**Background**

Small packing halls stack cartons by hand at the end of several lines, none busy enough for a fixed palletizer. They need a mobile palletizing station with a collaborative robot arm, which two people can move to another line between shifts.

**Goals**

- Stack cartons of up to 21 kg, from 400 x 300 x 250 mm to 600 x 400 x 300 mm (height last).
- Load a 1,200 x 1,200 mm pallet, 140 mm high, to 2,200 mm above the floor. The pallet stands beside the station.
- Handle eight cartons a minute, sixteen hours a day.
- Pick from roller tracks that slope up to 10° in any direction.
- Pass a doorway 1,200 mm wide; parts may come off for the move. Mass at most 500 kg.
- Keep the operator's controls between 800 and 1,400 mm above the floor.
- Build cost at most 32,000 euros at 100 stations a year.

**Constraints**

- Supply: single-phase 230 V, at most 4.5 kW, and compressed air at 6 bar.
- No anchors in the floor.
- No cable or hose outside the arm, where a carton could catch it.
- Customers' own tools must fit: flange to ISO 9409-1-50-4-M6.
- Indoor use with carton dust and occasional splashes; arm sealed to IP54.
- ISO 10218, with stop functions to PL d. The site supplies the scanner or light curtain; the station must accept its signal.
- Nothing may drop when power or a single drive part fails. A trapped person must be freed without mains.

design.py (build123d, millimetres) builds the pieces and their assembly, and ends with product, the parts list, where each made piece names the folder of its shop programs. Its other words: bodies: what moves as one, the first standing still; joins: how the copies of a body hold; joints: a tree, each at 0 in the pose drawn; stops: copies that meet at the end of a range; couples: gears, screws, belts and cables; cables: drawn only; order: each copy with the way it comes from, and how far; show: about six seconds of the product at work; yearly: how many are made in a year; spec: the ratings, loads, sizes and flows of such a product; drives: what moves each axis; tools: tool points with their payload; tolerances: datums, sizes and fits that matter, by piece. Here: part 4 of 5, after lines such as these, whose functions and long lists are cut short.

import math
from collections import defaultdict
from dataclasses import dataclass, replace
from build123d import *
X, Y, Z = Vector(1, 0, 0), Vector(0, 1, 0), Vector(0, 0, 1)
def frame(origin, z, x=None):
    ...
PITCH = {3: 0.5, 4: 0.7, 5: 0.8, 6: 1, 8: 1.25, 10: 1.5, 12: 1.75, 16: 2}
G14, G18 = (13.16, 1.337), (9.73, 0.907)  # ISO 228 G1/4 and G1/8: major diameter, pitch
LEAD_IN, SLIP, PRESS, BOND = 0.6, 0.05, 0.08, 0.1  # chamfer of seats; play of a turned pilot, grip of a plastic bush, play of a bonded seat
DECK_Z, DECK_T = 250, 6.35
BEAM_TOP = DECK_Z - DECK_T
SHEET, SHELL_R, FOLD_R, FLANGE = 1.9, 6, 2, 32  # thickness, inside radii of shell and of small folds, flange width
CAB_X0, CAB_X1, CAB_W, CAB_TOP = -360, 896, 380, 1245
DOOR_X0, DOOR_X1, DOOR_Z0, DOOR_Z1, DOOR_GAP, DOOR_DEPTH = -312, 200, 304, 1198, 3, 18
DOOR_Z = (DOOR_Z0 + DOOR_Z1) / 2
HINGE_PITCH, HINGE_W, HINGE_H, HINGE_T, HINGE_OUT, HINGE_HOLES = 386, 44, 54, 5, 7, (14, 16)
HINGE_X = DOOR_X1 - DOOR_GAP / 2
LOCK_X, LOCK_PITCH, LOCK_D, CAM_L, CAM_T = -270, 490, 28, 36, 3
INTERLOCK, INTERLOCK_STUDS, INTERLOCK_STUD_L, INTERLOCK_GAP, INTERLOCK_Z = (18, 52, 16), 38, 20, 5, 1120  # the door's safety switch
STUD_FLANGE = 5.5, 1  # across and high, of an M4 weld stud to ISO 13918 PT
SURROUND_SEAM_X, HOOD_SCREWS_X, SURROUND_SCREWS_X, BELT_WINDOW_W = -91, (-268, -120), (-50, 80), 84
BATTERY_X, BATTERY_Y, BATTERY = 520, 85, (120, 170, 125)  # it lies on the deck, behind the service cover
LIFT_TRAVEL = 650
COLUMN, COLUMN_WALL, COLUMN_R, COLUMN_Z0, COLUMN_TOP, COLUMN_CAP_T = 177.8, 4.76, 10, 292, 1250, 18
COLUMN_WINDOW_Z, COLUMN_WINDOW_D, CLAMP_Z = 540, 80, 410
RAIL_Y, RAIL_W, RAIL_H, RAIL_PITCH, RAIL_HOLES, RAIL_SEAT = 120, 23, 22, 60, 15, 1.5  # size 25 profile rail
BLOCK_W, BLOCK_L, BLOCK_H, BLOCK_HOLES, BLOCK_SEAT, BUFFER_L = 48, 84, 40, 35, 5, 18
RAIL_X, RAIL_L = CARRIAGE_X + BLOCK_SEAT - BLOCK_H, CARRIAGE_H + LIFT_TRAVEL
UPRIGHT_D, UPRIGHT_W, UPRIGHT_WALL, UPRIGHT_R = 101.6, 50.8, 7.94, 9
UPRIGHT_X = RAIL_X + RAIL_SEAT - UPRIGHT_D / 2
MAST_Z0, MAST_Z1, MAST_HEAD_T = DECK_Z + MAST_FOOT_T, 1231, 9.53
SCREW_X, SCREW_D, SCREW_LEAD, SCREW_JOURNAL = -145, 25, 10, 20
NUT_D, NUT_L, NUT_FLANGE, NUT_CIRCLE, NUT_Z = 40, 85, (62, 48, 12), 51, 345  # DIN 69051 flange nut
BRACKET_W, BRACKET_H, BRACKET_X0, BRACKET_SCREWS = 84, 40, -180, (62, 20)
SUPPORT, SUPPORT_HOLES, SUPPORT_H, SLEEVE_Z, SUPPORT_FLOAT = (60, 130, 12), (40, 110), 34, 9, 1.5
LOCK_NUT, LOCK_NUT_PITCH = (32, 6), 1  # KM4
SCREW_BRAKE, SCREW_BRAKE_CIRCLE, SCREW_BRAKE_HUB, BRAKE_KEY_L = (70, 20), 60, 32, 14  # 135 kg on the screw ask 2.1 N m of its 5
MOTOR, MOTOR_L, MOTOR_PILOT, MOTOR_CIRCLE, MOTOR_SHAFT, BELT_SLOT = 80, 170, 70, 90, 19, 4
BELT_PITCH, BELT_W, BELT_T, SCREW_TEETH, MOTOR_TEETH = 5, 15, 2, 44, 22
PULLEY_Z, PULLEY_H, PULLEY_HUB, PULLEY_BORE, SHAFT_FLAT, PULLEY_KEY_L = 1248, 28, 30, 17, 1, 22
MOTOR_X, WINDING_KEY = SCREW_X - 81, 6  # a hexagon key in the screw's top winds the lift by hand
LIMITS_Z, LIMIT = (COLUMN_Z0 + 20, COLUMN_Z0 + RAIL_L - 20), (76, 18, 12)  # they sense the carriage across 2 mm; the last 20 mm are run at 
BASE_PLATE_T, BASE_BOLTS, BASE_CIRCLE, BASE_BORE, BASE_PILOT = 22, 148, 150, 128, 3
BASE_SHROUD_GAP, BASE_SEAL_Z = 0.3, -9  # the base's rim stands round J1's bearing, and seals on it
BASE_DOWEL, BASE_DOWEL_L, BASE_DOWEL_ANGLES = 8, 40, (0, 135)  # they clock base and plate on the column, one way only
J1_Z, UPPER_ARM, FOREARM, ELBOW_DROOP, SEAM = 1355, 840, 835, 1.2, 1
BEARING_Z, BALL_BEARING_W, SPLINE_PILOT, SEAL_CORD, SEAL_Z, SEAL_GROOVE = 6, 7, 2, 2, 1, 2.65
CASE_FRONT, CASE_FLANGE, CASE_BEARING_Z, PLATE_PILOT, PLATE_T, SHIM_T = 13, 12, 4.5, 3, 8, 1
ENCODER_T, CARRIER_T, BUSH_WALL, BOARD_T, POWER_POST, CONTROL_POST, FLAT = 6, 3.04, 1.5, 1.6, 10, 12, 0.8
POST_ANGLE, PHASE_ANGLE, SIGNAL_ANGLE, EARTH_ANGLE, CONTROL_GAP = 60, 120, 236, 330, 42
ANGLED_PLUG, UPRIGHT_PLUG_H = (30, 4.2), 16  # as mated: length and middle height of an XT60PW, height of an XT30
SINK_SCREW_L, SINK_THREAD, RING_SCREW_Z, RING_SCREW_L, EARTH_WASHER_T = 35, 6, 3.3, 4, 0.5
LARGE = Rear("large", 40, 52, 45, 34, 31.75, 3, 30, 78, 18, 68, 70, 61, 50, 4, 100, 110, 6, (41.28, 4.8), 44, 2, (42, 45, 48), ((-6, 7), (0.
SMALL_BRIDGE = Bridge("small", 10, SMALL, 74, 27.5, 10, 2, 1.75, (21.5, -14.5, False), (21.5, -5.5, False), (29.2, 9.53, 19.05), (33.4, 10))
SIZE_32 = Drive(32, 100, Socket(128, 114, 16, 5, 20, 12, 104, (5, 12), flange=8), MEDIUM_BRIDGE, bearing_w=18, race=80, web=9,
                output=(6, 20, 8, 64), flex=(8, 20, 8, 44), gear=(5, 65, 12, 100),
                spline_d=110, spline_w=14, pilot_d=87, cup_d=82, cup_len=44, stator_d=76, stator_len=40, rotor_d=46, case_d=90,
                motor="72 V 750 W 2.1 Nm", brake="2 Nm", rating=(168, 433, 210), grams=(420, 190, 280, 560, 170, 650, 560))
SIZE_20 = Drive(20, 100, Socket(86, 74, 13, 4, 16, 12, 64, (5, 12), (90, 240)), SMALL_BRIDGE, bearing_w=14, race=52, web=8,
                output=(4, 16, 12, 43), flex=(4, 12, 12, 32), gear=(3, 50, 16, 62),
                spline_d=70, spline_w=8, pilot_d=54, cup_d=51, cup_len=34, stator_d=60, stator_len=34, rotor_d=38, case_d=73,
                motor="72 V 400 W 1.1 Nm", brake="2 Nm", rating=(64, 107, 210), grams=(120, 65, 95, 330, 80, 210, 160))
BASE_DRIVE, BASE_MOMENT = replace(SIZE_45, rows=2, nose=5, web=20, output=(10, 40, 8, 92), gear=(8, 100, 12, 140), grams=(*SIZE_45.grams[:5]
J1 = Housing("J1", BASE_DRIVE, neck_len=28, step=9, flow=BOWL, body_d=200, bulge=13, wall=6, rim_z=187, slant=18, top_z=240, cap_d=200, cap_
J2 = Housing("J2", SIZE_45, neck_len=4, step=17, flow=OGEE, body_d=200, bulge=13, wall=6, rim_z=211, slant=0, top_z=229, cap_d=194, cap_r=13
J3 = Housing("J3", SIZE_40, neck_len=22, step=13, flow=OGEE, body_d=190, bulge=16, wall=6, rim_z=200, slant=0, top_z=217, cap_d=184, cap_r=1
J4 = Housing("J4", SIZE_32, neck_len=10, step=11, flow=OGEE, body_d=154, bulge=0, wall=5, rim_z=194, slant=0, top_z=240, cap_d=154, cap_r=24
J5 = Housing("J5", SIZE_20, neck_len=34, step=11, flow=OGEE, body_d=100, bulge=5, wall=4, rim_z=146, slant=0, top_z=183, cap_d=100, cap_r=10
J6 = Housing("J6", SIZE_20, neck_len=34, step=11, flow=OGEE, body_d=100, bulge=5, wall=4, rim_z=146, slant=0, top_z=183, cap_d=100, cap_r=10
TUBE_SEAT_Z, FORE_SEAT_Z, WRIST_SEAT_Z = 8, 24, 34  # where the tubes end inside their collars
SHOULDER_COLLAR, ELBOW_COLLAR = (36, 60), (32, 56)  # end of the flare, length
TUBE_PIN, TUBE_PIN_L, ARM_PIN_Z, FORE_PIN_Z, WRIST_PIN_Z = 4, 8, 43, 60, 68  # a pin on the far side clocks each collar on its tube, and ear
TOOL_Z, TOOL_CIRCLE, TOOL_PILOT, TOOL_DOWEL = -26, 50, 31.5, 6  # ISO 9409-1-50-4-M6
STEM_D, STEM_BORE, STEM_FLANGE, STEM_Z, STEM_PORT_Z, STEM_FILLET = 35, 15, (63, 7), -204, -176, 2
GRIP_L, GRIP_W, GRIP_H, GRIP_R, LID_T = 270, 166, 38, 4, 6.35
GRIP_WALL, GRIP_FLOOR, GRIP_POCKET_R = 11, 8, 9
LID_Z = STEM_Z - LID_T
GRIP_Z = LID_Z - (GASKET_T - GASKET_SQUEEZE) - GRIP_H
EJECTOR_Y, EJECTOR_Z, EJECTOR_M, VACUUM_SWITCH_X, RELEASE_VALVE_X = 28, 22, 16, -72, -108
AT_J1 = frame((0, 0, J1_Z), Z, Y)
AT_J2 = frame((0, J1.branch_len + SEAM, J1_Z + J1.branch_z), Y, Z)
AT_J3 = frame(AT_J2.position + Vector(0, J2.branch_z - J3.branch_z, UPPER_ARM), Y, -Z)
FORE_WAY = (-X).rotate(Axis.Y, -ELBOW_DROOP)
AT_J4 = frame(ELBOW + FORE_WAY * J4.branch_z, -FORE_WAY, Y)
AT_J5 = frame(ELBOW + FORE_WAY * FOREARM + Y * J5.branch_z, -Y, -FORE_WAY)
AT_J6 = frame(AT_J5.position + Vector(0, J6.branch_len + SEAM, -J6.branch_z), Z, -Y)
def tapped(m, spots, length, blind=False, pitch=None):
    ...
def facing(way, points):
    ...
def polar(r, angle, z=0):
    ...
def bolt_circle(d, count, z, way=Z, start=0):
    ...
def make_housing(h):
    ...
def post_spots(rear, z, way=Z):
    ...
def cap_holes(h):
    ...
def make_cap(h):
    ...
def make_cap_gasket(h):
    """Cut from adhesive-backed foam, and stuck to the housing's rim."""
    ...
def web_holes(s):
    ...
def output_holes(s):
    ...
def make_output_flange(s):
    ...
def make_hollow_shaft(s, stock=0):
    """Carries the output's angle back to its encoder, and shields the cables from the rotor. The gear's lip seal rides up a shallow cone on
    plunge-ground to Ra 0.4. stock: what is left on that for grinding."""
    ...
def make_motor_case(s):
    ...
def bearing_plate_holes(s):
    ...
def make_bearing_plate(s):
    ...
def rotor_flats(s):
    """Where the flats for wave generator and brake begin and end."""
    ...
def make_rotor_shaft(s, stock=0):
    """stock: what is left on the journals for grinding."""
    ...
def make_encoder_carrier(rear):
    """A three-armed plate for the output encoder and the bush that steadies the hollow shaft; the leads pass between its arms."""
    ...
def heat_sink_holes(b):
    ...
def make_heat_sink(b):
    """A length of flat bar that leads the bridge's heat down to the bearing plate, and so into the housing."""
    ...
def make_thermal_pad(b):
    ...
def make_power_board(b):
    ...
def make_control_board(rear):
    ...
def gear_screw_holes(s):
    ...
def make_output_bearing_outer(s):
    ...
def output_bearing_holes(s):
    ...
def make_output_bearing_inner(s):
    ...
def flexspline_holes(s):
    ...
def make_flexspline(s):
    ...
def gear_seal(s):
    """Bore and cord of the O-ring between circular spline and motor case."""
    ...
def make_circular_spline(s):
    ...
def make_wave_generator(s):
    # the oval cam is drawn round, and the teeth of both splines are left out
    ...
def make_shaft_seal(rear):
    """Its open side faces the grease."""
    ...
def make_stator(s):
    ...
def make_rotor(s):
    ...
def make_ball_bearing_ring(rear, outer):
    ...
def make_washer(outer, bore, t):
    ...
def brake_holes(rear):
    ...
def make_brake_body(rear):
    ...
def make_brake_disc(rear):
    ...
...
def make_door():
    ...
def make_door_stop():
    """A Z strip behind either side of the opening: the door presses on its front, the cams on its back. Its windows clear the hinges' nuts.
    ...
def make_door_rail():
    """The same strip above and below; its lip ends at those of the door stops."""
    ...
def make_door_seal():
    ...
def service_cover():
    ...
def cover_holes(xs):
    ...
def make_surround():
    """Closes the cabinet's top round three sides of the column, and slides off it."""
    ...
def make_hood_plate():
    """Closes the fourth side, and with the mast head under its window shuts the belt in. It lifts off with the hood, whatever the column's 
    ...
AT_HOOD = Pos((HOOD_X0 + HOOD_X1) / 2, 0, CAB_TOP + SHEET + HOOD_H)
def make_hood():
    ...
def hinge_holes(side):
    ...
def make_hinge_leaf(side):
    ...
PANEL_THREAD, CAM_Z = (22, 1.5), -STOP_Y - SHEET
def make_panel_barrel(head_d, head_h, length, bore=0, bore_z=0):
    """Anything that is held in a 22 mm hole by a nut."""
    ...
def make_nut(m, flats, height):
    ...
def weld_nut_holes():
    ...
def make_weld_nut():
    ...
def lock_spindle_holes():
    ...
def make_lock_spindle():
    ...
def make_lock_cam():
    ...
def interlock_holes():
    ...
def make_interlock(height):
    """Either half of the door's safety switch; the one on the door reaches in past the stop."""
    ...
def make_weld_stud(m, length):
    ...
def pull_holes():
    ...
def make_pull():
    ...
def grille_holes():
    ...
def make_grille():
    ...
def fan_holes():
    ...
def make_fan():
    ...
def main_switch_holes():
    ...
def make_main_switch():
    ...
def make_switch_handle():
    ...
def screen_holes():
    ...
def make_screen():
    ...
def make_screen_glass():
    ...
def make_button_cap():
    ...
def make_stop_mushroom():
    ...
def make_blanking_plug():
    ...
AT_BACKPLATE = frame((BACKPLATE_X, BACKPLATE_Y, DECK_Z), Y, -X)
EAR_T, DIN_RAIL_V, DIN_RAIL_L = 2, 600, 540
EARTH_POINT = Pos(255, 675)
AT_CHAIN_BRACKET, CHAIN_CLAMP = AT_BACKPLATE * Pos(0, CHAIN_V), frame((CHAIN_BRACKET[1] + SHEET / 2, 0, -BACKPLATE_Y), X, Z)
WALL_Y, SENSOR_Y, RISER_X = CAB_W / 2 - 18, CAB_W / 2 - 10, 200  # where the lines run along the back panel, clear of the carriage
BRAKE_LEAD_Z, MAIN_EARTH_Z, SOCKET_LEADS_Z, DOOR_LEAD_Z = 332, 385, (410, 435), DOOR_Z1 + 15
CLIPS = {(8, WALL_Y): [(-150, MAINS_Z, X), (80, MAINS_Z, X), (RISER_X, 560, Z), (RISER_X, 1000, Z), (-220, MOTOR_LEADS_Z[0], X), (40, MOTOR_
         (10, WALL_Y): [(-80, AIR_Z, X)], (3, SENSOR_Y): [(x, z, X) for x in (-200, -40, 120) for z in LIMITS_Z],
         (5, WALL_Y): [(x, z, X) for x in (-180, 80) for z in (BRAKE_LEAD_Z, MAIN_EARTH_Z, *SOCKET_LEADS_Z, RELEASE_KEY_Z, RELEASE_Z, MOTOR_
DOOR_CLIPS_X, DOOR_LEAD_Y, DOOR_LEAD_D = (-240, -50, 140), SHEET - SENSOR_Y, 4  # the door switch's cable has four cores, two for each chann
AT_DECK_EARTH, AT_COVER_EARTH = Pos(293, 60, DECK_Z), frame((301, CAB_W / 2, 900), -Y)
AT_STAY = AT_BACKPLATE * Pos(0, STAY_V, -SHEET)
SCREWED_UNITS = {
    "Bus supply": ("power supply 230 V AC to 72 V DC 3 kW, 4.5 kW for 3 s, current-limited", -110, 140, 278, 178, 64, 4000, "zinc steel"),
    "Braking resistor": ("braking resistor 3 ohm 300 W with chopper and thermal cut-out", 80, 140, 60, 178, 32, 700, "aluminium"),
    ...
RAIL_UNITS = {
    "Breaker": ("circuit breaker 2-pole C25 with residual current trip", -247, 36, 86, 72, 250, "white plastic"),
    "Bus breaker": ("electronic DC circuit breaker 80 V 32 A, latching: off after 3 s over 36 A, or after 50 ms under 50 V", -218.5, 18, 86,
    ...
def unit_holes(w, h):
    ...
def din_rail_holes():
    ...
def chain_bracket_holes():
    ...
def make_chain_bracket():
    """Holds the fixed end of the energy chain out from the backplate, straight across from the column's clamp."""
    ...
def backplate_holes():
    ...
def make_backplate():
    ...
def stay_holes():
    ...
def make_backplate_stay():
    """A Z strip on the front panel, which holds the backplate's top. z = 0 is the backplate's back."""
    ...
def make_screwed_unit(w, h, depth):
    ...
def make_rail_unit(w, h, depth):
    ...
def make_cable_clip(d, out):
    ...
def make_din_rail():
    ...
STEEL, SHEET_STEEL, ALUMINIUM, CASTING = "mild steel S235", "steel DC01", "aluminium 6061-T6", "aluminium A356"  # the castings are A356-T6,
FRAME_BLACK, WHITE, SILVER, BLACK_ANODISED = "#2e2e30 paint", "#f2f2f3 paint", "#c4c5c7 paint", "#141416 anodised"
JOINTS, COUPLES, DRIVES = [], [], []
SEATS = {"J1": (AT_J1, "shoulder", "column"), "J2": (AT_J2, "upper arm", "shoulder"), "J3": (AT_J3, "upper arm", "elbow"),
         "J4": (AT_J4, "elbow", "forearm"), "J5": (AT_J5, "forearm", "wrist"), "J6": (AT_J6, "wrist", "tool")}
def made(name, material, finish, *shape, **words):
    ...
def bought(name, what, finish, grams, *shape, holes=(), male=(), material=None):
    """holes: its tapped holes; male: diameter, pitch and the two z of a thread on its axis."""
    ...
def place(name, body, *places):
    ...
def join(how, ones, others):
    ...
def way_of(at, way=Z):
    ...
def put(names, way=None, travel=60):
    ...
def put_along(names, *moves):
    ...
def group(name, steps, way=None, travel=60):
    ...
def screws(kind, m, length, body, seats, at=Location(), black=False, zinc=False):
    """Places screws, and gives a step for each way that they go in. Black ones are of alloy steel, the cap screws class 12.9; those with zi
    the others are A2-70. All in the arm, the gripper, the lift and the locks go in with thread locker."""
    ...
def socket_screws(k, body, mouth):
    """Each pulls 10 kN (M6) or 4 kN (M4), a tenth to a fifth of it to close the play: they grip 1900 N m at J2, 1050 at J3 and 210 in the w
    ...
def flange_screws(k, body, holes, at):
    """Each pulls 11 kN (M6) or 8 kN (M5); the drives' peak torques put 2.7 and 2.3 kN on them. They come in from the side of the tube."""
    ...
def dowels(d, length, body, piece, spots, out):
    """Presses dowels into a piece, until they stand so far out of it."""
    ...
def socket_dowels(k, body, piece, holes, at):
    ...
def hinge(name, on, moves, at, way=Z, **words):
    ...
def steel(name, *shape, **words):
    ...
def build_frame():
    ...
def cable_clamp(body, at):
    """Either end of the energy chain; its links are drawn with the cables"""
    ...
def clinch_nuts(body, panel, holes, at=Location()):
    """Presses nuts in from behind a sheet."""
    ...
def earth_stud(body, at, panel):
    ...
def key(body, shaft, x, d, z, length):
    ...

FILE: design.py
def build_lift():
    foot = place(steel("Mast foot", make_plate, *mast_foot()), "frame", Pos(0, 0, DECK_Z))
    uprights = place(steel("Upright", make_upright), "frame", *(Pos(UPRIGHT_X, y, MAST_Z0) for y in (-RAIL_Y, RAIL_Y)))
    head = place(steel("Mast head", make_mast_head), "frame", Pos(0, 0, MAST_Z1))
    join("weld", uprights, foot + head)
    steps = group("mast", [put(foot), put(uprights, Z), put(head, Z)], Z) + screws("ISO4762", 12, 35, "frame", mast_foot()[4][0].seats, Pos(0, 0, DECK_Z))
    on_rail = lambda z: [frame((RAIL_X, y, z), X, Y) for y in (-RAIL_Y, RAIL_Y)]

    buffer = bought("Buffer", "end stop for size 25 rail, polyurethane on a steel core", "black plastic", 40, make_buffer)
    buffer_screws = lambda places: screws("ISO4762", 6, 20, "frame", [at * seat for at in places for seat in buffer_holes().seats])
    on_foot = [frame((BUFFER_X, y, MAST_Z0), Z, Y) for y in (-RAIL_Y, RAIL_Y)]
    steps += [put(place(buffer, "frame", *on_foot), Z), *buffer_screws(on_foot)]
    steps.append(put(place(bought("Rail", f"profile rail size 25 x {RAIL_L}", "steel", 2800, make_rail), "frame", *on_rail(COLUMN_Z0)), X))
    steps += screws("ISO4762", 6, 20, "frame", [at * seat for at in on_rail(COLUMN_Z0) for seat in rail_holes().seats], black=True)
    at_limits = [frame((LIMIT_X, RAIL_Y - UPRIGHT_W / 2, z), -Y, X) for z in LIMITS_Z]
    steps.append(put_along(place(bought("Limit switch", "inductive proximity switch 24 V, 4 mm", "blue plastic", 45, make_limit_switch), "frame", *at_limits), Y * -10, X * 200))
    steps.append(put_along(screws("ISO4762", 4, 16, "frame", [at * seat for at in at_limits for seat in limit_switch_holes().seats])[0]["put"], Y * -25, X * 200))

    # the ball screw comes in from the column's side, with its nut, its brake and both supports; a lock nut draws the lower bearing and the brake's hub against its shoulder
    what, at_nut, at_brake = "ball screw 25 x 10 with flange nut, ends machined", Pos(SCREW_X, 0, NUT_Z), Pos(SCREW_X, 0, SCREW_BRAKE_Z)
    at_supports = [Pos(SCREW_X, 0, MAST_Z0), frame((SCREW_X, 0, MAST_Z1), -Z, X)]
    spindle = place(bought("Ball screw", what, "steel", 3600, make_ball_screw, male=(SCREW_JOURNAL, LOCK_NUT_PITCH, MAST_Z0 + SLEEVE_Z + 2, MAST_Z0 + 2)), "lift screw", Pos(SCREW_X, 0))
    nut = place(bought("Ball nut", what, "steel", 620, make_ball_nut), "column", at_nut)
    bracket = place(made("Nut bracket", ALUMINIUM, "aluminium", make_nut_bracket), "column", at_nut)
    at_safety = at_nut * Pos(0, 0, BRACKET_H)
    safety = place(bought("Safety nut", "flanged safety nut for ball screw 25 x 10", "steel", 460, make_safety_nut), "column", at_safety)
    what = "fixed support unit with paired angular contact ball bearings, bore 20"
    lower = place(bought("Support sleeve", what, "steel", 130, make_support_sleeve), "lift screw", at_supports[0])
    lower += place(bought("Screw support", what, "blackened steel", 1050, make_screw_support, True, holes=screw_brake_threads()), "frame", at_supports[0])
    what = "floating support unit with a deep groove ball bearing, bore 20"
    upper = place(bought("Floating sleeve", what, "steel", 130, make_support_sleeve), "lift screw", at_supports[1])
    upper += place(bought("Floating support", what, "blackened steel", 850, make_screw_support, False), "frame", at_supports[1])
    what = "spring-applied brake 70 x 20, 24 V 10 W, 5 Nm, keyed hub"
    brake = place(bought("Screw brake", what, "blackened steel", 380, make_screw_brake), "frame", at_brake)
    brake += place(bought("Screw brake hub", what, "steel", 95, make_screw_brake_hub), "lift screw", at_brake)
    lock = bought("Bearing lock nut", "self-locking bearing nut M20x1, 32 x 6", "steel", 19, make_bearing_lock_nut, holes=lock_nut_holes())
    join("press", lower[:1] + upper[:1], spindle)
    inner = [put(spindle + nut), put(bracket, Z, 950), *screws("ISO4762", 6, 25, "column", ball_nut_holes().seats, at_nut),
             put(safety, Z, 900), *screws("ISO4762", 6, 20, "column", safety_nut_holes().seats, at_safety), key("lift screw", spindle, SCREW_X, SCREW_JOURNAL, BRAKE_KEY_Z, BRAKE_KEY_L),
             *group("screw brake", [put(lower), put(brake, Z), *screws("ISO4762", 4, 25, "frame", screw_brake_holes().seats, at_brake)], -Z, 90),
             put(place(lock, "lift screw", at_supports[0] * Pos(0, 0, SLEEVE_Z - LOCK_NUT[1])), -Z, 15), put(upper, Z, 90)]
    steps += group("ball screw", inner, X, 120) + screws("ISO4762", 6, 20, "frame", [at * seat for at in at_supports for seat in support_holes().seats])

    tube = place(steel("Column", make_column), "column", Pos(0, 0, COLUMN_Z0))
    cap = place(steel("Column cap", make_plate, *column_cap()), "column", Pos(0, 0, COLUMN_TOP - COLUMN_CAP_T))
    plate = place(steel("Carriage", make_carriage), "column", AT_CARRIAGE)
    runner = bought("Runner block", "runner block size 25, preloaded, 26 kN", "steel", 510, make_runner_block, holes=runner_block_holes())
    runners = place(runner, "column", *(AT_CARRIAGE * Pos(b + Z * (BLOCK_SEAT - BLOCK_H)) for b in BLOCKS))
    grommet = place(bought("Grommet", "open grommet 80 mm", "black rubber", 14, make_grommet, material="rubber"), "column", frame((COLUMN / 2, 0, COLUMN_WINDOW_Z), X))
    join("weld", tube, cap + plate)
    join("snap", grommet, tube)
    steps += group("column", [put(tube), put(cap, Z), put(plate, -X), put(runners, -X), *screws("ISO4762", 6, 20, "column", carriage_holes()[0].seats, AT_CARRIAGE, black=True),
                              earth_stud("column", AT_COLUMN_EARTH, tube), put(grommet, X, 15), *cable_clamp("column", AT_COLUMN_CLAMP)], Z, 1000)
    ends = place(buffer, "frame", *on_rail(BUFFER_Z))
    steps += [*screws("ISO4762", 8, 90, "column", nut_bracket_holes()[1].seats, at_nut), put_along(ends[:1], X * 3, Y * -60), put_along(ends[1:], X * 3, Y * 60), *buffer_screws(on_rail(BUFFER_Z))]

    what, at_motor = "servo motor 230 V 1 kW 3.2 Nm 3000 rpm with brake and absolute encoder, tapped flange 80", Pos(MOTOR_X, 0, MAST_Z1)
    motor = place(bought("Lift motor", what, "black paint", 3660, make_lift_motor, holes=lift_motor_holes()), "frame", at_motor)
    motor += place(bought("Lift motor shaft", what, "steel", 240, make_lift_motor_shaft), "lift motor", Pos(MOTOR_X, 0))
    steps += [put(motor, -Z), *screws("ISO4762", 6, 20, "frame", motor_spots(MAST_Z1 + MAST_HEAD_T))]
    pulleys = []
    for name, body, shaft, x, teeth, bore, grams in (("Screw pulley", "lift screw", spindle, SCREW_X, SCREW_TEETH, PULLEY_BORE, 500), ("Motor pulley", "lift motor", motor[1:], MOTOR_X, MOTOR_TEETH, MOTOR_SHAFT, 110)):
        pulleys += place(bought(name, f"timing pulley HTD 5M, {teeth} teeth, bore {bore} with keyway", "steel", grams, make_pulley, teeth, bore, holes=pulley_holes(bore)), body, Pos(x, 0, PULLEY_Z))
        steps += [key(body, shaft, x, bore, PULLEY_KEY_Z, PULLEY_KEY_L), put(pulleys[-1:], Z, 40),
                  *screws("ISO4026", 5, 6, body, facing(X, [(x + bore / 2 - 0.01 - SHAFT_FLAT + 6, 0, PULLEY_Z + PULLEY_H - 5)]))]
        hinge(body, "frame", body, Pos(x, 0, PULLEY_Z))
    belt = place(bought("Belt", "timing belt HTD 330-5M-15", "black rubber", 20, make_belt, material="rubber"), "frame", Pos(SCREW_X, 0, PULLEY_Z + 1.5))
    JOINTS.append({"name": "lift", "type": "slide", "on": "frame", "moves": "column", "at": [RAIL_X, 0, AT_CARRIAGE.position.Z], "axis": Z, "range": [0, LIFT_TRAVEL]})
    COUPLES.append({"follows": "lift screw", "drive": "lift", "ratio": -360 / SCREW_LEAD, "between": spindle + nut, "unit": True})
    COUPLES.append({"follows": "lift motor", "drive": "lift screw", "between": pulleys[::-1], "belt": belt[0]})
    thrust = 3.2 * SCREW_TEETH / MOTOR_TEETH * math.tau / (SCREW_LEAD / 1000) * 0.85
    DRIVES.append({"joint": "lift", "by": motor, "rated": round(thrust, -2), "peak": round(2.5 * thrust, -2), "speed": 200, "brake": True})
    return steps + [{"put": belt, "in_place": "wound"}]  # an endless toothed belt, laid on before the motor is drawn back in its slots; drawn smooth


def build_backplate():
    at = AT_BACKPLATE
    plate = place(made("Backplate", "galvanised steel DX51D", "zinc steel", make_backplate), "frame", at)
    steps = [put(plate), clinch_nuts("frame", plate, backplate_holes()[0], at), earth_stud("frame", at * EARTH_POINT, plate)]
    bracket, (feet, nuts) = place(made("Chain bracket", "galvanised steel DX51D", "zinc steel", make_chain_bracket), "frame", AT_CHAIN_BRACKET), chain_bracket_holes()
    steps += [*group("chain bracket", [put(bracket), clinch_nuts("frame", bracket, nuts, AT_CHAIN_BRACKET)], Y), *screws("ISO7380", 4, 8, "frame", feet.seats, AT_CHAIN_BRACKET),
              *cable_clamp("frame", AT_CHAIN_BRACKET * CHAIN_CLAMP)]
    for name, (what, u, v, w, h, depth, grams, finish) in SCREWED_UNITS.items():
        steps.append(put(place(bought(name, what, finish, grams, make_screwed_unit, w, h, depth), "frame", at * Pos(u, v)), Y))
        steps += screws("ISO7380", 4, 8, "frame", unit_holes(w, h).seats, at * Pos(u, v))
    rail = place(bought("DIN rail", f"top hat rail 35 x 7.5 x {DIN_RAIL_L}", "zinc steel", 180, make_din_rail), "frame", at * Pos(0, DIN_RAIL_V))
    steps += [put(rail, Y), *screws("ISO7380", 4, 6, "frame", din_rail_holes().seats, at * Pos(0, DIN_RAIL_V))]
    for name, (what, u, w, h, depth, grams, finish) in RAIL_UNITS.items():
        unit = place(bought(name, what + ", with rail clip", finish, grams, make_rail_unit, w, h, depth), "frame", at * Pos(u, DIN_RAIL_V))
        join("clamp", unit, rail)
        steps.append(put(unit, -X, DIN_RAIL_L / 2 - u + w))
    battery = bought("Backup supply", "uninterruptible supply 24 V DC 10 A with a fused 3.4 Ah lead battery and a start input", "dark grey paint", 3800, make_screwed_unit, *BATTERY)
    return [*group("backplate", steps, Z), *screws("ISO4762", 6, 8, "frame", backplate_holes()[1].seats, at),
            put(place(battery, "frame", AT_BATTERY), Z), *screws("ISO7380", 4, 8, "frame", unit_holes(*BATTERY[:2]).seats, AT_BATTERY)]


def panel_mounted(name, what, finish, grams, body, at, sizes, with_it=()):
    """Puts something into a 22 mm hole, and its nut behind it."""
    barrel = place(bought(name, what, finish, grams, make_panel_barrel, *sizes, male=(*PANEL_THREAD, 0, -16)), body, at)
    nut = bought("Panel nut", "panel nut M22x1.5", "zinc steel", 9, make_nut, PANEL_THREAD[0], 27, 5, holes=[tapped(PANEL_THREAD[0], on_top([(0, 0)], 5), 5, pitch=PANEL_THREAD[1])])
    return [put(barrel + list(with_it), way_of(at), sizes[2] + 10), put(place(nut, body, at * Pos(0, 0, -SHEET - 5)), way_of(at, -Z), sizes[2] + 5)]


def screws_from_inside(length, holes):
    """Button screws that come up through the open bottom of the cabinet, past the backplate's stay."""
    names = screws("ISO7380", 4, length, "frame", holes.seats)[0]["put"]
    ends = [(seat * Pos(0, 0, 70)).position for seat in holes.seats]
    return [put_along([name], end - seat.position, Y * -end.Y, Z * -CAB_TOP) for name, seat, end in zip(names, holes.seats, ends)]

def interlock(name, body, at, panel, height):
    """One half of the door's safety switch: the step for its studs, then the half and its nuts."""
    holes = interlock_holes()
    stud = bought("Weld stud M4", f"weld stud M4 x {INTERLOCK_STUD_L}", "steel", 2, make_weld_stud, 4, INTERLOCK_STUD_L, male=(4, PITCH[4], STUD_FLANGE[1], INTERLOCK_STUD_L))
    studs = place(stud, body, *(at * spot * Pos(0, 0, -holes.depth) for spot in holes.spots))
    half = place(bought(name, "coded magnetic safety switch 24 V, two channels" if body == "frame" else "coded magnet for a safety switch", "red plastic", 30, make_interlock, height), body, at)
    nuts = place(bought("Nut M4", "ISO4032 M4", "stainless steel", None, make_nut, 4, 7, 3.2), body, *(at * seat for seat in holes.seats))
    join("weld", studs, panel)
    return put(studs, Y, 25), (half, nuts)


def build_cabinet():
    white = lambda name, *shape: made(name, SHEET_STEEL, WHITE, *shape)
    here, y = Location(), -CAB_W / 2
    front, back, end, top = (place(white(*piece), "frame", here) for piece in (("Front panel", make_front_panel), ("Back panel", make_back_panel), ("End panel", make_end_panel), ("Top panel", make_top_panel)))
    stops = place(white("Door stop", make_door_stop), "frame", frame((DOOR_X0, y, DOOR_Z0), Z, X), frame((DOOR_X1, y, DOOR_Z1), -Z, -X))
    stops += place(white("Door rail", make_door_rail), "frame", frame((DOOR_X0, y, DOOR_Z1), X, -Z), frame((DOOR_X1, y, DOOR_Z0), -X, Z))
    stay = place(white("Backplate stay", make_backplate_stay), "frame", AT_STAY)
    seal = place(bought("Door seal", "self-adhesive foam strip 10 x 6", "black rubber", 25, make_door_seal, material="foam"), "frame", AT_DOOR)
    for ones, others in ((front, back + end + top + stops + stay), (back, end + top), (end, top)):
        join("weld", ones, others)
    join("glue", seal, stops)
    (hinges, feet, side_grille, end_grille, switch_screws), (service, back_feet) = front_panel_holes(), back_panel_holes()
    nut = bought("Weld nut M6", "flanged weld nut M6 to ISO 21670", "steel", 6, make_weld_nut, holes=weld_nut_holes())
    front_nuts, back_nuts = (place(nut, "frame", *holes.spots) for holes in (feet, back_feet))
    join("weld", front_nuts, front)
    join("weld", back_nuts, back)
    clips = []
    for (d, line_y), spots in CLIPS.items():
        clip = bought(f"Cable clip {d}", f"self-adhesive cable clip for {d} mm", "white plastic", 2, make_cable_clip, d, CAB_W / 2 - SHEET - line_y)
        clips += place(clip, "frame", *(frame((x, CAB_W / 2 - SHEET, z), -Y, way) for x, z, way in spots))
    join("glue", clips, back)
    clip = bought(f"Cable clip {DOOR_LEAD_D}", f"self-adhesive cable clip for {DOOR_LEAD_D} mm", "white plastic", 2, make_cable_clip, DOOR_LEAD_D, CAB_W / 2 - SHEET - SENSOR_Y)
    door_clips = place(clip, "frame", *(frame((x, 2 * SHEET + y, DOOR_LEAD_Z), Y, X) for x in DOOR_CLIPS_X))
    join("glue", door_clips, stops[2:3])
    studs, door_switch = interlock("Door switch", "frame", AT_INTERLOCK, stops[:1], INTERLOCK[2])
    steps = [put(front), clinch_nuts("frame", front, hinges), put(front_nuts, Y), put(stops[:2], Y), put(stops[2:], Y), studs,
             *group("stay", [put(stay), clinch_nuts("frame", stay, stay_holes(), AT_STAY)], Y),
             earth_stud("frame", AT_EARTHS[1], front), *group("back", [put(back), clinch_nuts("frame", back, service), put(back_nuts + clips, -Y)], Y),
             *group("end", [put(end), earth_stud("frame", AT_MAIN_EARTH, end)], -X), *group("top", [put(top), clinch_nuts("frame", top, top_panel_holes()[0])], Z), put(seal, -Y)]
    # switch and clips come through the door's opening, once the shell is welded
    steps += [*(put_along(names, Y * 25, X * 60, Y * -200) for names in door_switch), put_along(door_clips, Y * 40, Z * -100, Y * -200)]

    grille = bought("Grille", "filter grille 150 x 150 with mat", "#dcdde0 plastic", 130, make_grille, holes=grille_holes())
    for at, holes in ((AT_SIDE_GRILLE, side_grille), (AT_END_GRILLE, end_grille)):
        steps += [put(place(grille, "frame", at), way_of(at)), *screws_from_inside(10, holes)]
    steps += [put(place(bought("Fan", "fan 120 x 38, 24 V 6 W, with finger guard", "black plastic", 280, make_fan), "frame", AT_END_GRILLE), -X),
              *screws("ISO4762", 4, 45, "frame", fan_holes().seats, AT_END_GRILLE)]
    what = "main switch 2-pole 32 A 230 V"
    switch = place(bought("Main switch", what, "#e0141e plastic", 190, make_main_switch, holes=main_switch_holes()), "frame", AT_SWITCH)
    switch += place(bought("Switch handle", what, "#e0141e plastic", 20, make_switch_handle), "switch handle", AT_SWITCH)
    hinge("main switch", "frame", "switch handle", AT_SWITCH, -Z, range=[0, 90], holds_by=switch)
    steps += [put(switch, -Y, 80), *screws_from_inside(10, switch_screws)]
    what = "touch panel 12 inch, 24 V 15 W"
    screen = place(bought("Screen", what, "#333336 plastic", 1500, make_screen, holes=screen_holes()), "frame", AT_SCREEN)
    glass = place(bought("Screen glass", what, "#050506 plastic", 220, make_screen_glass), "frame", AT_SCREEN)
    join("glue", glass, screen)
    steps += [put(screen + glass, SLOPE_OUT), *screws_from_inside(6, top_panel_holes()[1])]
    what = "push button 22 mm with two contacts, 24 V 4 A"
    for at, name, colour in zip((*AT_BUTTONS[:3], AT_RELEASE), ("Reset cap", "Pause cap", "Start cap", "Brake release cap"), ("#4a2fb0", "#3f9fd0", "#9fce3c", "#f2c200")):
        cap = place(bought(name, what, f"{colour} plastic", 4, make_button_cap), "frame", at)
        steps += panel_mounted("Button", what, "chrome", 40, "frame", at, (28, 3, 45, 19, -5), cap)
    what = "key switch 22 mm, off and seven positions, 24 V 1 A"
    steps += panel_mounted("Release key switch", what, "chrome", 60, "frame", AT_RELEASE_KEY, (28, 8, 45, 6, -8))
    what = "emergency stop button 40 mm, two channels, latching"
    mushroom = place(bought("Stop mushroom", what, "#e0141e plastic", 15, make_stop_mushroom), "stop mushroom", AT_BUTTONS[3])
    steps += panel_mounted("Stop button", what, "chrome", 60, "frame", AT_BUTTONS[3], (29, 12, 55, 19, -4), mushroom)
    JOINTS.append({"name": "emergency stop", "type": "slide", "on": "frame", "moves": "stop mushroom", "at": AT_BUTTONS[3].position, "axis": -SLOPE_OUT, "range": [0, 4],
                   "holds_by": ["Stop button-1", *mushroom]})
    steps += panel_mounted("Mains inlet", "mains inlet socket, panel mount, 3-pole 250 V 25 A with earth", "black plastic", 60, "frame", AT_INLETS[0], (32, 18, 30, 18, 4))
    steps += panel_mounted("Air inlet", "bulkhead push-in fitting for 10 mm tube", "nickel", 55, "frame", AT_INLETS[1], (28, 12, 30, 10, -30))
    for name, what, at in zip(("Guard socket", "Line socket"), ("8-pole 24 V, for a safety scanner or light curtain", "12-pole 24 V, for conveyor, carton and pallet sensors"), AT_SOCKETS):
        steps += panel_mounted(name, f"keyed panel socket, {what}", "nickel", 45, "frame", at, (28, 14, 30, 16, 4))
    dark, light = (bought(f"{name} plug", "blanking grommet 20 mm", finish, 2, make_blanking_plug, material="rubber") for name, finish in (("Black", "black rubber"), ("Grey", "#d0d0d0 plastic")))
    plugs = place(dark, "frame", *AT_PLUGS[:2]) + place(light, "frame", *AT_PLUGS[2:])
    join("snap", plugs, top)
    steps = group("cabinet", steps + [put(plugs, Z, 10), *build_door()], Z, 1100) + screws("ISO4762", 6, 16, "frame", deck_holes()[0].seats, Pos(0, 0, BEAM_TOP))

    steps += screws("ISO7380", 4, 8, "frame", backplate_holes()[2].seats, AT_BACKPLATE)
    cover = place(white("Service cover", make_plate, *service_cover()), "frame", AT_SERVICE)
    steps += group("service cover", [put(cover), earth_stud("frame", AT_COVER_EARTH, cover)], Y) + screws("ISO7380", 4, 8, "frame", service_cover()[4][0].seats, AT_SERVICE)
    at_top = Pos(0, 0, CAB_TOP)
    surround, plate, hood = (place(made(name, SHEET_STEEL, FRAME_BLACK, make), "frame", at)
                             for name, make, at in (("Surround", make_surround, at_top), ("Hood plate", make_hood_plate, at_top), ("Hood", make_hood, AT_HOOD)))
    plug = place(dark, "frame", AT_HOOD_PLUG)
    join("weld", hood, plate)
    join("snap", plug, hood)
    steps += [put(surround, X, 200), *group("hood", [put(plate), put(hood, Z), put(plug, -Y, 10)], Z)]
    return steps + screws("ISO7380", 4, 8, "frame", cover_holes(HOOD_SCREWS_X + SURROUND_SCREWS_X).seats, at_top, black=True)


def build_door():
    leaf = place(made("Door", SHEET_STEEL, WHITE, make_door), "door", AT_DOOR)
    studs, magnet = interlock("Door magnet", "door", AT_ACTUATOR, leaf, STOP_Y + INTERLOCK[2])
    door = [put(leaf), *(clinch_nuts("door", leaf, holes, AT_DOOR) for holes in door_holes()[:2]), earth_stud("door", AT_EARTHS[0], leaf), studs, *(put(names, Y, 25) for names in magnet),
            put(place(bought("Pull", "flush pull 98 x 34", "black plastic", 22, make_pull), "door", AT_PULL), -Y)]
    door += screws("ISO10642", 4, 10, "door", pull_holes().seats, AT_PULL, black=True)
    what, cams = "quarter-turn lock with cam", []
    for number, at in enumerate(AT_LOCKS, 1):
        body = f"lock {number}"
        spindle = place(bought("Lock spindle", what, "chrome", 25, make_lock_spindle, holes=lock_spindle_holes()), body, at)
        door += panel_mounted("Lock", what, "chrome", 40, "door", at, (LOCK_D, 6, -CAM_Z - 0.1, 14, CAM_Z), spindle)
        hinge(body, "door", body, at, range=[0, 90], holds_by=[f"Lock-{number}", *spindle])
        cam = place(bought("Lock cam", "cam 36 mm for a quarter-turn lock", "zinc steel", 16, make_lock_cam), body, at)
        screw = screws("ISO4762", 5, 8, body, facing(-Z, [(0, 0, CAM_Z - CAM_T)]), at)[0]["put"]
        cams += [put_along(names, Y * 100, Z * -CAB_TOP) for names in (cam, screw)]
    what = "surface hinge 54 x 44"
    leaves = place(bought("Hinge frame leaf", what, "chrome", 35, make_hinge_leaf, 1), "frame", *AT_HINGES) + place(bought("Hinge door leaf", what, "chrome", 30, make_hinge_leaf, -1), "door", *AT_HINGES)
    door += [put(leaves, -Y), *screws("ISO10642", 4, 10, "door", [at * seat for at in AT_HINGES for seat in hinge_holes(-1).seats])]
    hinge("door", "frame", "door", Pos(HINGE_X, -CAB_W / 2 - HINGE_OUT, DOOR_Z), range=[0, 175], after={"lock 1": 90, "lock 2": 90}, holds_by="hand")
    return group("door", door, -Y) + screws("ISO10642", 4, 10, "frame", [at * seat for at in AT_HINGES for seat in hinge_holes(1).seats]) + cams


def build_joint(h, turn=(-180, 180), across=None):
    """A joint module, as a group. turn: one full turn; the controller keeps the arm off itself and the cabinet. across: the x of its output flange, if that stands turned."""
    at, link, output = SEATS[h.name]
    carried, turned = h in (J1, J2), frame(at.position, way_of(at), across or way_of(at, X))
    s, r, b, rotor = h.drive, h.drive.rear, h.drive.bridge, f"{h.name} rotor"
    front, rear, lift = way_of(at, -Z), way_of(at), lambda z: at * Pos(0, 0, z)
    own = lambda name, material, finish, make, body, size=s.size: place(made(f"{name} {size}", material, finish, make, s), body, turned if body == output else at)
    unit = lambda name, what, finish, k, make, body, size=s.size, **words: place(bought(f"{name} {size}", what, finish, s.grams[k], make, s, **words), body, turned if body == output else at)
    gear, motor = f"strain wave reducer set, size {s.size}, {s.ratio}:1, hollow", f"frameless motor {s.stator_d} x {s.stator_len}, {s.motor}"
    bearing, big, kind = f"crossed roller bearing {s.socket.d} x {s.cup_z - s.bearing_z}, sealed, with bolt circles", r is LARGE, s.size
    if s is BASE_DRIVE:
        bearing, kind = f"double-row {bearing}, permissible moment {BASE_MOMENT} Nm", h.name
    cap_screws = lambda m, length, body, holes, where=at: screws("ISO4762", m, length, body, holes.seats, turned if body == output else where, black=True)

    def ball_bearing(z):
        what = "ball bearing 6808-2RS 40x52x7" if big else "BEARING 6805"
        inner = place(bought(f"Rotor bearing inner {r.name}", what, "steel", 14 * big, make_ball_bearing_ring, r, False), rotor, lift(z))
        join("press", inner, shaft)
        return inner + place(bought(f"Rotor bearing outer {r.name}", what, "steel", 19 * big, make_ball_bearing_ring, r, True), link, lift(z))

    def encoder(name, bore, z, body, shaft_r, turn=0):
        """Its ring is held by a set screw, so that the joint comes apart again."""
        what, at_ring = f"absolute magnetic ring encoder, SPI, bore {bore}, 3.3 V", lift(z) * Rot(0, 0, turn)
        magnet = place(bought(f"{name} ring {r.name}", what, "blackened steel", 30 if big else 12, make_encoder_ring, r, bore, holes=encoder_ring_holes(r, bore)), body, at_ring)
        head = place(bought(f"{name} head {r.name}", what, "green plastic", 22 if big else 12, make_encoder_head, r), link, lift(z))
        set_screw = screws("ISO4026", 3, RING_SCREW_L, body, facing(X, [(shaft_r + RING_SCREW_L, 0, RING_SCREW_Z)]), at_ring)[0]["put"]
        return [put(head + magnet, rear, 30), *screws("ISO10642", 3, 10, link, encoder_holes(r).seats, lift(z)),
                put_along(set_screw, way_of(at_ring, X) * (r.encoder_d / 2 + 4 - shaft_r), rear * 70)]

    def posts(z, length):
        name = bought(f"Standoff M{r.m}x{length}", f"hexagon standoff M{r.m} x {length}, male and female", "brass", round(length * r.m ** 2 / 55 + 1, 1), make_post, r.m, length,
                      holes=post_threads(r.m, length), male=(r.m, PITCH[r.m], 0, -r.m - 3))
        return put(place(name, link, *(at * spot for spot in post_spots(r, z))), rear, 12)

    def o_ring(name, bore, cord, body, z):
        return place(bought(name, f"ORING {bore:g}x{cord:g}", "black rubber", None, make_o_ring, bore, cord, material="rubber NBR"), body, lift(z))

    # motor cartridge
    shaft, magnets = own("Rotor shaft", "alloy steel 42CrMo4", "blackened steel", make_rotor_shaft, rotor), unit("Rotor", motor, "nickel", 4, make_rotor, rotor)
    case, stator = own("Motor case", ALUMINIUM, "aluminium", make_motor_case, link), unit("Stator", motor, "copper", 3, make_stator, link)
    generator, rear_bearing_z = unit("Wave generator", gear, "steel", 2, make_wave_generator, rotor), s.plate_z - PLATE_PILOT
    # the wave generator pushes both ways: the front bearing stops on the case's lip, the rear one on a shim that is picked for 0.02 to 0.05 of end play
    shim = bought(f"Rotor shim {r.name}", f"hardened shim ring for a {r.bearing_d} mm bearing, 0.8 to 1.2 thick", "steel", 3, make_washer, r.bearing_d - 0.2, r.bearing_d - 6, SHIM_T)
    seal = bought(f"Shaft seal {r.name}", f"rotary shaft lip seal {r.tube_d:g} x {r.seal[0]:g} x {r.seal[1]:g}", "black rubber", 4 if big else 1, make_shaft_seal, r, material="rubber FKM")
    seal = place(seal, rotor, lift(rotor_flats(s)[0][0] - r.seal[1]))
    what = f"spring-applied brake {r.brake_d} x {r.brake_len}, 24 V, {s.brake}"
    hub = place(bought(f"Brake disc {r.name}", what, "steel", 70 if big else 25, make_brake_disc, r), rotor, lift(s.brake_z))
    brake = place(bought(f"Brake {r.name}", what, "blackened steel", 370 if big else 125, make_brake_body, r, holes=brake_holes(r)), link, lift(s.brake_z))
    plate = own("Bearing plate", ALUMINIUM, "aluminium", make_bearing_plate, link)
    sleeve = bought(f"Lead sleeve {'small' if b is SMALL_BRIDGE else 'large'}", f"insulating bush for a {b.phase_d} mm lead", "white plastic", None,
                    make_washer, b.phase_d + 1.5 - BOND, b.phase_d + 0.2, PLATE_T + PLATE_PILOT, material="PA6")
    sleeves = place(sleeve, link, *(at * Pos(polar(b.phase_r, a, rear_bearing_z)) for a in b.phase_angles))
    at_sink = lift(s.brake_z) * Rot(0, 0, PHASE_ANGLE)
    sink = place(made(f"Heat sink {b.name}", ALUMINIUM, "aluminium", make_heat_sink, b), link, at_sink)
    pad = bought(f"Thermal pad {b.name}", "insulating thermal gap pad 1 mm, 5 W/mK", "grey rubber", 1, make_thermal_pad, b, material="silicone")
    seats = bearing_plate_holes(s)[0].seats
    earthed = min(seats, key=lambda seat: (seat.position - polar(s.case_d / 2, EARTH_ANGLE)).length)
    washer = bought(f"Toothed washer M{r.m}", f"toothed lock washer M{r.m} to DIN 6797 A", "zinc steel", 0.1, make_washer, 2 * r.m, r.m + 0.3, EARTH_WASHER_T)
    join("glue", magnets + generator, shaft)  # retaining compound; flats carry the torque of the wave generator and of the brake's disc, which slides
    join("press", seal, generator)
    join("glue", stator, case)
    join("glue", sleeves, plate)
    cartridge = [put(case), put(stator, rear),
                 *group(rotor, [put(shaft), put(magnets, rear, 90), put(ball_bearing(s.case_z + CASE_BEARING_Z), front), put(ball_bearing(rear_bearing_z), rear)], rear, 100),
                 put(place(shim, link, lift(rear_bearing_z + BALL_BEARING_W)), rear), put(plate, rear), put(sleeves, rear, 15),
                 put(place(washer, link, at * earthed), rear, 5), *screws("ISO4762", r.m, 16, link, [seat * Pos(0, 0, EARTH_WASHER_T * (seat is earthed)) for seat in seats], at, black=True),
                 put(generator, front, 30), put(seal, front, 10), put(brake + hub, rear, 40),
                 *cap_screws(r.m, 20 if big else 16, link, brake_holes(r)[0], lift(s.brake_z)),
                 *encoder("Motor encoder", r.journal - 1, s.encoder_z, rotor, (r.journal - 1) / 2 - FLAT), posts(s.brake_z, s.carrier_z - s.brake_z),
                 put(sink, rear, 40), *cap_screws(3, SINK_SCREW_L, link, heat_sink_holes(b), at_sink)]

    # the gear is closed inside the housing: its seats centre bearing and circular spline, and one ring of screws draws them and the motor case together
    rings = unit("Output bearing outer", bearing, "steel", 5, make_output_bearing_outer, link, kind)
    rings += unit("Output bearing inner", bearing, "steel", 6, make_output_bearing_inner, output, kind, holes=output_bearing_holes(s))
    cup = unit("Flexspline", gear, "blackened steel", 1, make_flexspline, output)
    tube = own("Hollow shaft", "steel C45", "blackened steel", make_hollow_shaft, output, kind)
    if s is BASE_DRIVE:
        hub = place(made("Base", ALUMINIUM, SILVER, make_base), output, at)
        fitted = [put(o_ring(f"Seam seal {kind}", s.socket.d, SEAL_CORD, output, BASE_SEAL_Z), rear, s.tube_z + 20)]
    else:
        hub = own("Output flange", ALUMINIUM, "aluminium", make_output_flange, output)
        fitted = [put(o_ring(f"Seam seal {kind}", round(s.socket.d - 1.7 * SEAL_CORD, 1), SEAL_CORD, output, SEAL_Z + SEAL_GROOVE / 2), rear, s.tube_z + 10),
                  socket_dowels(s.socket, output, hub, output_holes(s)[1], turned)]
    carrier = place(made(f"Encoder carrier {r.name}", ALUMINIUM, "aluminium", make_encoder_carrier, r), link, lift(s.carrier_z))
    bush = place(bought(f"Support bush {r.name}", f"flanged polymer plain bearing, bore {r.tube_end}", "cream plastic", 1, make_bush, r, material="acetal (POM)"), link, lift(s.carrier_z))
    join("glue", tube, hub)
    join("press", bush, carrier)
    bore, cord = gear_seal(s)
    housing = place(made(f"{h.name} housing", CASTING, SILVER, make_housing, h), link, at)
    steps = [put(housing), put(unit("Circular spline", gear, "steel", 0, make_circular_spline, link), rear, h.top_z),
             put(o_ring(f"Gear seal {s.size}", bore, cord, link, s.case_z - 0.39 * cord), rear, h.top_z),
             *group(f"{h.name} output bearing", [put(rings), put(cup, rear, 20), *cap_screws(*s.flex[:2], output, flexspline_holes(s))], front, s.case_z + 10),
             *group(f"{h.name} motor", cartridge, rear, h.top_z), *cap_screws(*s.gear[:2], link, gear_screw_holes(s)),
             *group(f"{h.name} output", [put(hub), put(tube, rear, 30), *fitted], front, s.tube_z - s.face_z + 16),
             *cap_screws(*s.output[:2], output, web_holes(s)), *group(f"{h.name} carrier", [put(carrier), put(bush, front, 10)], rear, 90),
             *encoder("Output encoder", r.tube_end, s.carrier_z + CARRIER_T, output, (r.tube_end - SLIP) / 2, 180), posts(s.carrier_z + CARRIER_T, POWER_POST),
             put(place(pad, link, at_sink * Pos(0, 0, b.sink_h)), rear, 70)]
    for name, make, board, z, post in (("Power board", make_power_board, b, s.power_z, CONTROL_POST), ("Control board", make_control_board, r, s.control_z, h.cap_post)):
        steps += [put(place(made(f"{name} {board.name}", "FR4", "green plastic", make, board), link, lift(z)), rear, 70), posts(z + BOARD_T, post)]
    shared = "Wrist" if s is SIZE_20 else h.name
    gasket = place(made(f"{shared} cap gasket", "foam", "black rubber", make_cap_gasket, h), link, at * Location(h.rim))
    join("glue", gasket, housing)
    steps += [put(gasket, rear, 100),
              put(place(made(f"{shared} cap", "resin", "#0c0c0e plastic", make_cap, h), link, at), rear, 100),
              *screws("ISO10642", r.m, 2 * round((cap_holes(h).depth + r.m + 2) / 2), link, cap_holes(h).seats, at, black=True)]

    axis = Z if h is not J5 else -Z
    hinge(h.name, *((output, link) if carried else (link, output)), at, axis, range=list(turn))
    hinge(rotor, link, rotor, at, axis)
    COUPLES.append({"follows": rotor, "drive": h.name, "ratio": s.ratio if carried else -s.ratio, "between": generator + cup, "unit": True})
    DRIVES.append({"joint": h.name, "by": stator + magnets, **dict(zip(("rated", "peak", "speed"), s.rating)), "brake": True})
    return {"group": h.name, "steps": steps}


def build_tube(name, body, at, sizes, collars):
    """A tube with a collar bonded and pinned to each end; collars: piece, place, the way it comes from, its holes, and the socket whose dowels it carries."""
    tube = place(made(name, ALUMINIUM, BLACK_ANODISED, make_tube, *sizes), body, at)
    spring_pin = bought("Spring pin", f"coiled spring pin {TUBE_PIN} x {TUBE_PIN_L} to ISO 8750", "blackened steel", 0.5, make_tube, TUBE_PIN, 0.8, TUBE_PIN_L)
    steps = [put(tube)]
    for piece, where, way, (_, for_dowels, for_pin), socket in collars:
        at_pin = where * for_pin.spots[0] * Pos(0, 0, -TUBE_PIN_L - 0.2)
        collar, pin = place(piece, body, where), place(spring_pin, body, at_pin)
        join("glue", collar, tube)
        join("press", pin, collar + tube)
        steps += [put(collar, way, 70), put(pin, way_of(at_pin), 10)]
        if socket:
            steps.append(socket_dowels(socket, body, collar, for_dowels, where))
    return {"group": f"{body} tube", "steps": steps}


def build_arm():
    at_plate, seam = Pos(0, 0, COLUMN_TOP), frame((0, 0, -SEAM), Z, X)
    black = lambda name, *shape: made(name, ALUMINIUM, BLACK_ANODISED, *shape)
    bolts, base_screws, for_dowels = base_plate_holes()
    plate = place(made("Base plate", ALUMINIUM, SILVER, make_base_plate), "column", at_plate)
    base = [put(plate), dowels(BASE_DOWEL, BASE_DOWEL_L, "column", plate, [at_plate * spot for spot in for_dowels.spots], (BASE_DOWEL_L - BASE_PLATE_T) / 2)]
    steps = group("shoulder", [build_joint(J1), put(["@J1"]), build_joint(J2), put(["@J2"], Y), *socket_screws(J1.socket, "shoulder", AT_J1 * J1.mouth),
                               *group("base", base, -Z), *screws("ISO4762", 8, 30, "column", base_screws.seats, at_plate, black=True)], Z)
    # J1 is turned from bolt to bolt, so that a straight driver passes beside its branch
    names = screws("ISO4762", 12, 25, "column", bolts.seats, at_plate)[0]["put"]
    steps += [put_along([name], Z * 40, Y * (4 * seat.position.Y)) for name, seat in zip(names, bolts.seats)]
    low, high = AT_J2 * J2.mouth, AT_J3 * J3.mouth
    low_holes, high_holes = arm_collar_holes(J2.socket, SHOULDER_COLLAR), arm_collar_holes(J3.socket, ELBOW_COLLAR)
    steps += [build_tube("Upper arm tube", "upper arm", low * Pos(0, 0, TUBE_SEAT_Z), upper_arm_tube(),
                         [(black("Shoulder collar", make_arm_collar, J2.socket, SHOULDER_COLLAR), low, -Z, low_holes, J2.socket),
                          (black("Elbow collar", make_arm_collar, J3.socket, ELBOW_COLLAR), high, Z, high_holes, J3.socket)]),
              put(["@upper arm tube"], Z), *flange_screws(J2.socket, "upper arm", low_holes[0], low),
              build_joint(J3, (ELBOW_DROOP - 90, ELBOW_DROOP + 270), -FORE_WAY), put(["@J3"], Z), *flange_screws(J3.socket, "upper arm", high_holes[0], high),
              build_joint(J4), put(["@J4"], -Y), *socket_screws(J4.socket, "elbow", AT_J4 * J4.mouth)]
    root, tip = AT_J4 * seam, AT_J5 * J5.mouth
    steps += [build_tube("Forearm tube", "forearm", tip * Pos(0, 0, WRIST_SEAT_Z), forearm_tube(),
                         [(black("Forearm collar", make_forearm_collar), root, -FORE_WAY, forearm_collar_holes(), None),
                          (black("Wrist collar", make_wrist_collar), tip, FORE_WAY, wrist_collar_holes(), J5.socket)]),
              put(["@forearm tube"], FORE_WAY), *flange_screws(SIZE_32.socket, "forearm", forearm_collar_holes()[0], root),
              build_joint(J5, (-90 - ELBOW_DROOP, 270 - ELBOW_DROOP), Z), put(["@J5"], FORE_WAY), *socket_screws(J5.socket, "forearm", tip),
              build_joint(J6), put(["@J6"], Y), *socket_screws(J6.socket, "wrist", AT_J6 * J6.mouth)]
    return steps

def build_gripper():
    at, at_lid, at_body = AT_J6, AT_J6 * Pos(0, 0, LID_Z), AT_J6 * Pos(0, 0, GRIP_Z)
    light = lambda name, make, where, finish="aluminium": place(made(name, ALUMINIUM, finish, make), "tool", where)
    tool = light("Tool flange", make_tool_flange, at, SILVER)
    steps = [put(tool, -Z), *socket_screws(SIZE_20.socket, "tool", at * Pos(0, 0, -SEAM))]
    (_, for_pin, *_, port), post = stem_holes(), light("Stem", make_stem, at)
    pin = dowels(TOOL_DOWEL, 12, "tool", post, [at * spot for spot in for_pin.spots], 5)  # it comes off with the gripper, so that tools without a hole for it fit too
    sleeve = place(bought("Stem sleeve", "insulating bush 5 x 7 x 10", "black plastic", None, make_washer, port.d - BOND, 5, 10, material="PA6"), "tool", at * port.spots[0] * Pos(0, 0, -9.5))
    join("glue", sleeve, post)
    seats = bolt_circle(TOOL_CIRCLE, 4, TOOL_Z - STEM_FLANGE[1], -Z, 45)
    names = screws("ISO4762", 6, 16, "tool", seats, at, black=True)[0]["put"]
    steps += [*group("stem", [put(post), pin, put(sleeve, Y, 15)], -Z), *(put_along([name], Z * -20, way_of(at, seat.position - Z * seat.position.Z) * 4) for name, seat in zip(names, seats))]
    (rim, _, for_dowel, ports), lid = lid_holes(), light("Gripper lid", make_gripper_lid, at_lid)
    steps += group("gripper lid", [put(lid), dowels(TOOL_DOWEL, 12, "tool", lid, [at_lid * spot for spot in for_dowel.spots], 12 - LID_T)], -Z)
    elbow = bought("Air elbow", "bulkhead Y fitting G1/8 for 6 mm tube", "nickel", 22, make_air_elbow, male=(*G18, 0, -LID_T))
    switch = bought("Vacuum switch", "vacuum switch G1/8, 24 V", "#8c8f94 plastic", 35, make_vacuum_switch, male=(*G18, 0, -LID_T))
    valve = bought("Release valve", "solenoid valve 2/2 G1/8 with silencer, normally closed, 24 V 2 W", "#8c8f94 plastic", 40, make_release_valve, male=(*G18, 0, -LID_T))
    # the lid's screws stand in the vacuum; at 15 kN each they grip 225 N m, twice J6's peak
    seal, seats = bought("Sealing washer", "bonded seal washer M8, 8.7 x 14 x 1", "zinc steel", 0.7, make_washer, 14, 8.1, 1), bolt_circle(TOOL_CIRCLE, 4, 0, -Z, 45)
    steps += [put(place(seal, "tool", *(at_lid * seat for seat in seats)), -Z, 5), *screws("ISO4762", 8, 20, "tool", [seat * Pos(Z) for seat in seats], at_lid, black=True),
              put(place(elbow, "tool", at_lid * Rot(180, 0, 0)), -Z, 25), put(place(switch, "tool", at_lid * ports.spots[1]), Z, 12), put(place(valve, "tool", at_lid * ports.spots[2]), Z, 12),
              put(place(made("Gripper gasket", "rubber EPDM", "black rubber", make_gripper_gasket), "tool", at_body * Pos(0, 0, GRIP_H)), -Z)]
    _, cups, ejectors, test_port = gripper_body_holes()
    what, at_cups = "bellows suction cup 80 mm with G1/4 holder and flow check valve", [at_body * spot for spot in cups.spots]
    holders = place(bought("Cup holder", what, "aluminium", 12, make_cup_holder, male=(*G14, 0, -7)), "tool", *at_cups)
    bellows = place(bought("Suction cup", what, "black rubber", 35, make_suction_cup, material="silicone"), "tool", *at_cups)
    ejector = bought("Ejector", "ejector cartridge M16x1.5 with non-return valve and silencer, -75 kPa", "black plastic", 20, make_ejector, male=(EJECTOR_M, 1.5, 0, -GRIP_WALL))
    plug = bought("Pipe plug", "blanking plug G1/8", "nickel", 10, make_pipe_plug, male=(*G18, 0, -8))
    steps += group("gripper body", [put(light("Gripper body", make_gripper_body, at_body)), put(holders + bellows, -Z, 15),
                                    put(place(ejector, "tool", *(at_body * spot for spot in ejectors.spots)), -Y, 70), put(place(plug, "tool", at_body * test_port.spots[0]), X, 15)], -Z)
    return steps + screws("ISO4762", 4, 16, "tool", rim.seats, at_lid)


ORDER = build_frame() + build_lift() + build_backplate() + build_cabinet() + build_arm() + build_gripper()


# ================================================================== cables and air lines
CABLES, BEND = [], 3.3  # bends have a radius of so many diameters
POWER, BUS, AIR, BOND_WIRE = range(4)
MAINS, DC_BUS, SIGNAL, TUBE, EARTH = "black rubber", "#e8710a plastic", "#7d8187 plastic", "#2a7de1 plastic", "#9acd32 plastic"
BRANCH_BEND, CORE_D, CORE_BEND, WRIST_CORE_D = 30.5, 3.2, 12, 2  # FEP cores of 4 mm2 and, beyond J4, of 1.5 mm2
# In these joints the lines change sides over the boards, the air tube so much higher, so that they lie straight in the next shaft at the middle of its range.
CROSSED = {"J1": 9, "J4": 14, "J6": 0}


def run(d, stations):
    """Points and directions along straight runs with round bends. A station is (body, corner) or (body, corner, radius)."""
    points = [Vector(station[1]) for station in stations]
    legs = [b - a for a, b in zip(points, points[1:])]
    ways = [leg.normalized() for leg in legs]
    turns = [math.radians(a.get_angle(b)) for a, b in zip(ways, ways[1:])]
    wanted = [0, *((station[2:] or [BEND * d])[0] * math.tan(turn / 2) for station, turn in zip(stations[1:], turns)), 0]
    room = [min(1, leg.length / (a + b or 1)) for leg, a, b in zip(legs, wanted, wanted[1:])]
    through = [[stations[0][0], points[0], ways[0]]]
    for k, turn in enumerate(turns, 1):
        reach, before, after = wanted[k] * min(room[k - 1:k + 1]), ways[k - 1], ways[k]
        middle = [points[k] + (after - before).normalized() * reach * math.tan(turn / 4), (before + after).normalized()] if turn > 1e-3 else [points[k], after]
        marks = [[points[k] - before * reach, before], middle, [points[k] + after * reach, after]]
        for point, way in marks if turn > 0.8 else marks[::2] if turn > 0.15 else marks[1:2]:
            if (point - through[-1][1]).length > 1.5 and (point - points[-1]).length > 1.5:
                through.append([stations[k][0], point, way])
    return through + [[stations[-1][0], points[-1], ways[-1]]]


def cable(d, finish, *runs):
    """Between two runs the cable hangs free."""
    CABLES.append({"d": d, "finish": finish, "through": [mark for stations in runs for mark in run(d, stations)]})


def twin(d, stations, apart):
    """Two cores side by side."""
    for side, colour in ((-0.5, "#c0281e"), (0.5, "#1a1a1a")):
        cable(d, f"{colour} plastic", [(body, point + apart * (side * d)) for body, point in stations])


def beside(marks, anchor, angle, distance):
    """The marks of a line that keeps its place beside another one, counted round it at the anchor."""
    first = min(range(len(marks)), key=lambda k: (marks[k][1] - anchor).length)
    moved = {}
    for span in (range(first, len(marks)), range(first, -1, -1)):
        way = marks[first][2]
        out = way.cross(Vector(1, 2, 3)).normalized().rotate(Axis((0, 0, 0), way), angle)
        for k in span:
            body, point, ahead = marks[k]
            if way.cross(ahead).length > 1e-6:
                out = out.rotate(Axis((0, 0, 0), way.cross(ahead)), way.get_angle(ahead))
            moved[k], way = [body, point + out * distance, ahead], ahead
    return [moved[k] for k in sorted(moved)]


def cores(d, power, earth):
    """Plus, minus and earth as loose single cores, which bear twisting. power and earth are lists of runs; they differ only at their ends."""
    shared = [station[1] for station in power[-1] if station in earth[-1]]
    for angle, finish, runs in ((0, "#c0281e plastic", power), (120, "#1a1a1a plastic", power), (240, EARTH, earth)):
        marks = [mark for stations in runs for mark in run(d * CORE_BEND / CORE_D / BEND, stations)]
        CABLES.append({"d": d, "finish": finish, "through": beside(marks, shared[len(shared) // 2], angle, d / math.sqrt(3))})


def on(body, at, *points):
    return [(body, (at * Pos(p)).position) for p in points]


def fixed(*points):
    return on("frame", Location(), *points)


# ------------------------------------------------------------------ in the arm; every way begins at the joint's boards
def riser(h):
    """How far from the axis the lines from the branch pass the motor."""
    return min(h.drive.case_d / 2 + 18, h.room_d / 2 - h.bulge - 0.85 * h.drive.rear.lanes[POWER][1])


def lane_of(h, lane, branch=False):
    """A line's offset, and the height at which it arches over the boards. The earth core runs in the power's lane."""
    s, board = h.drive, h.drive.power_z + BOARD_T
    y, d = (LARGE if branch and s.bridge.branch_plug[2] else s.rear).lanes[lane % BOND_WIRE]
    power = board + (ANGLED_PLUG[1] + 1.45 * CORE_BEND if s.bridge.shaft_plug[2] else UPRIGHT_PLUG_H + 4 * WRIST_CORE_D)
    top = {BUS: s.control_z + BOARD_T + d / 2 + 0.5, AIR: board + BEND * d + CROSSED.get(h.name, 0)}.get(lane, power)
    return -y if branch and h.name in CROSSED else y, top


def out_of_plug(s, plug, top):
    """From a power socket through its mated plug, to the first bend."""
    (x, y, angled), board, (length, height) = plug, s.power_z + BOARD_T, ANGLED_PLUG
    return [Vector(x, y, board + height), Vector(x + length + CORE_BEND, y, board + height)] if angled else [Vector(x, y, board), Vector(x, y, top)]
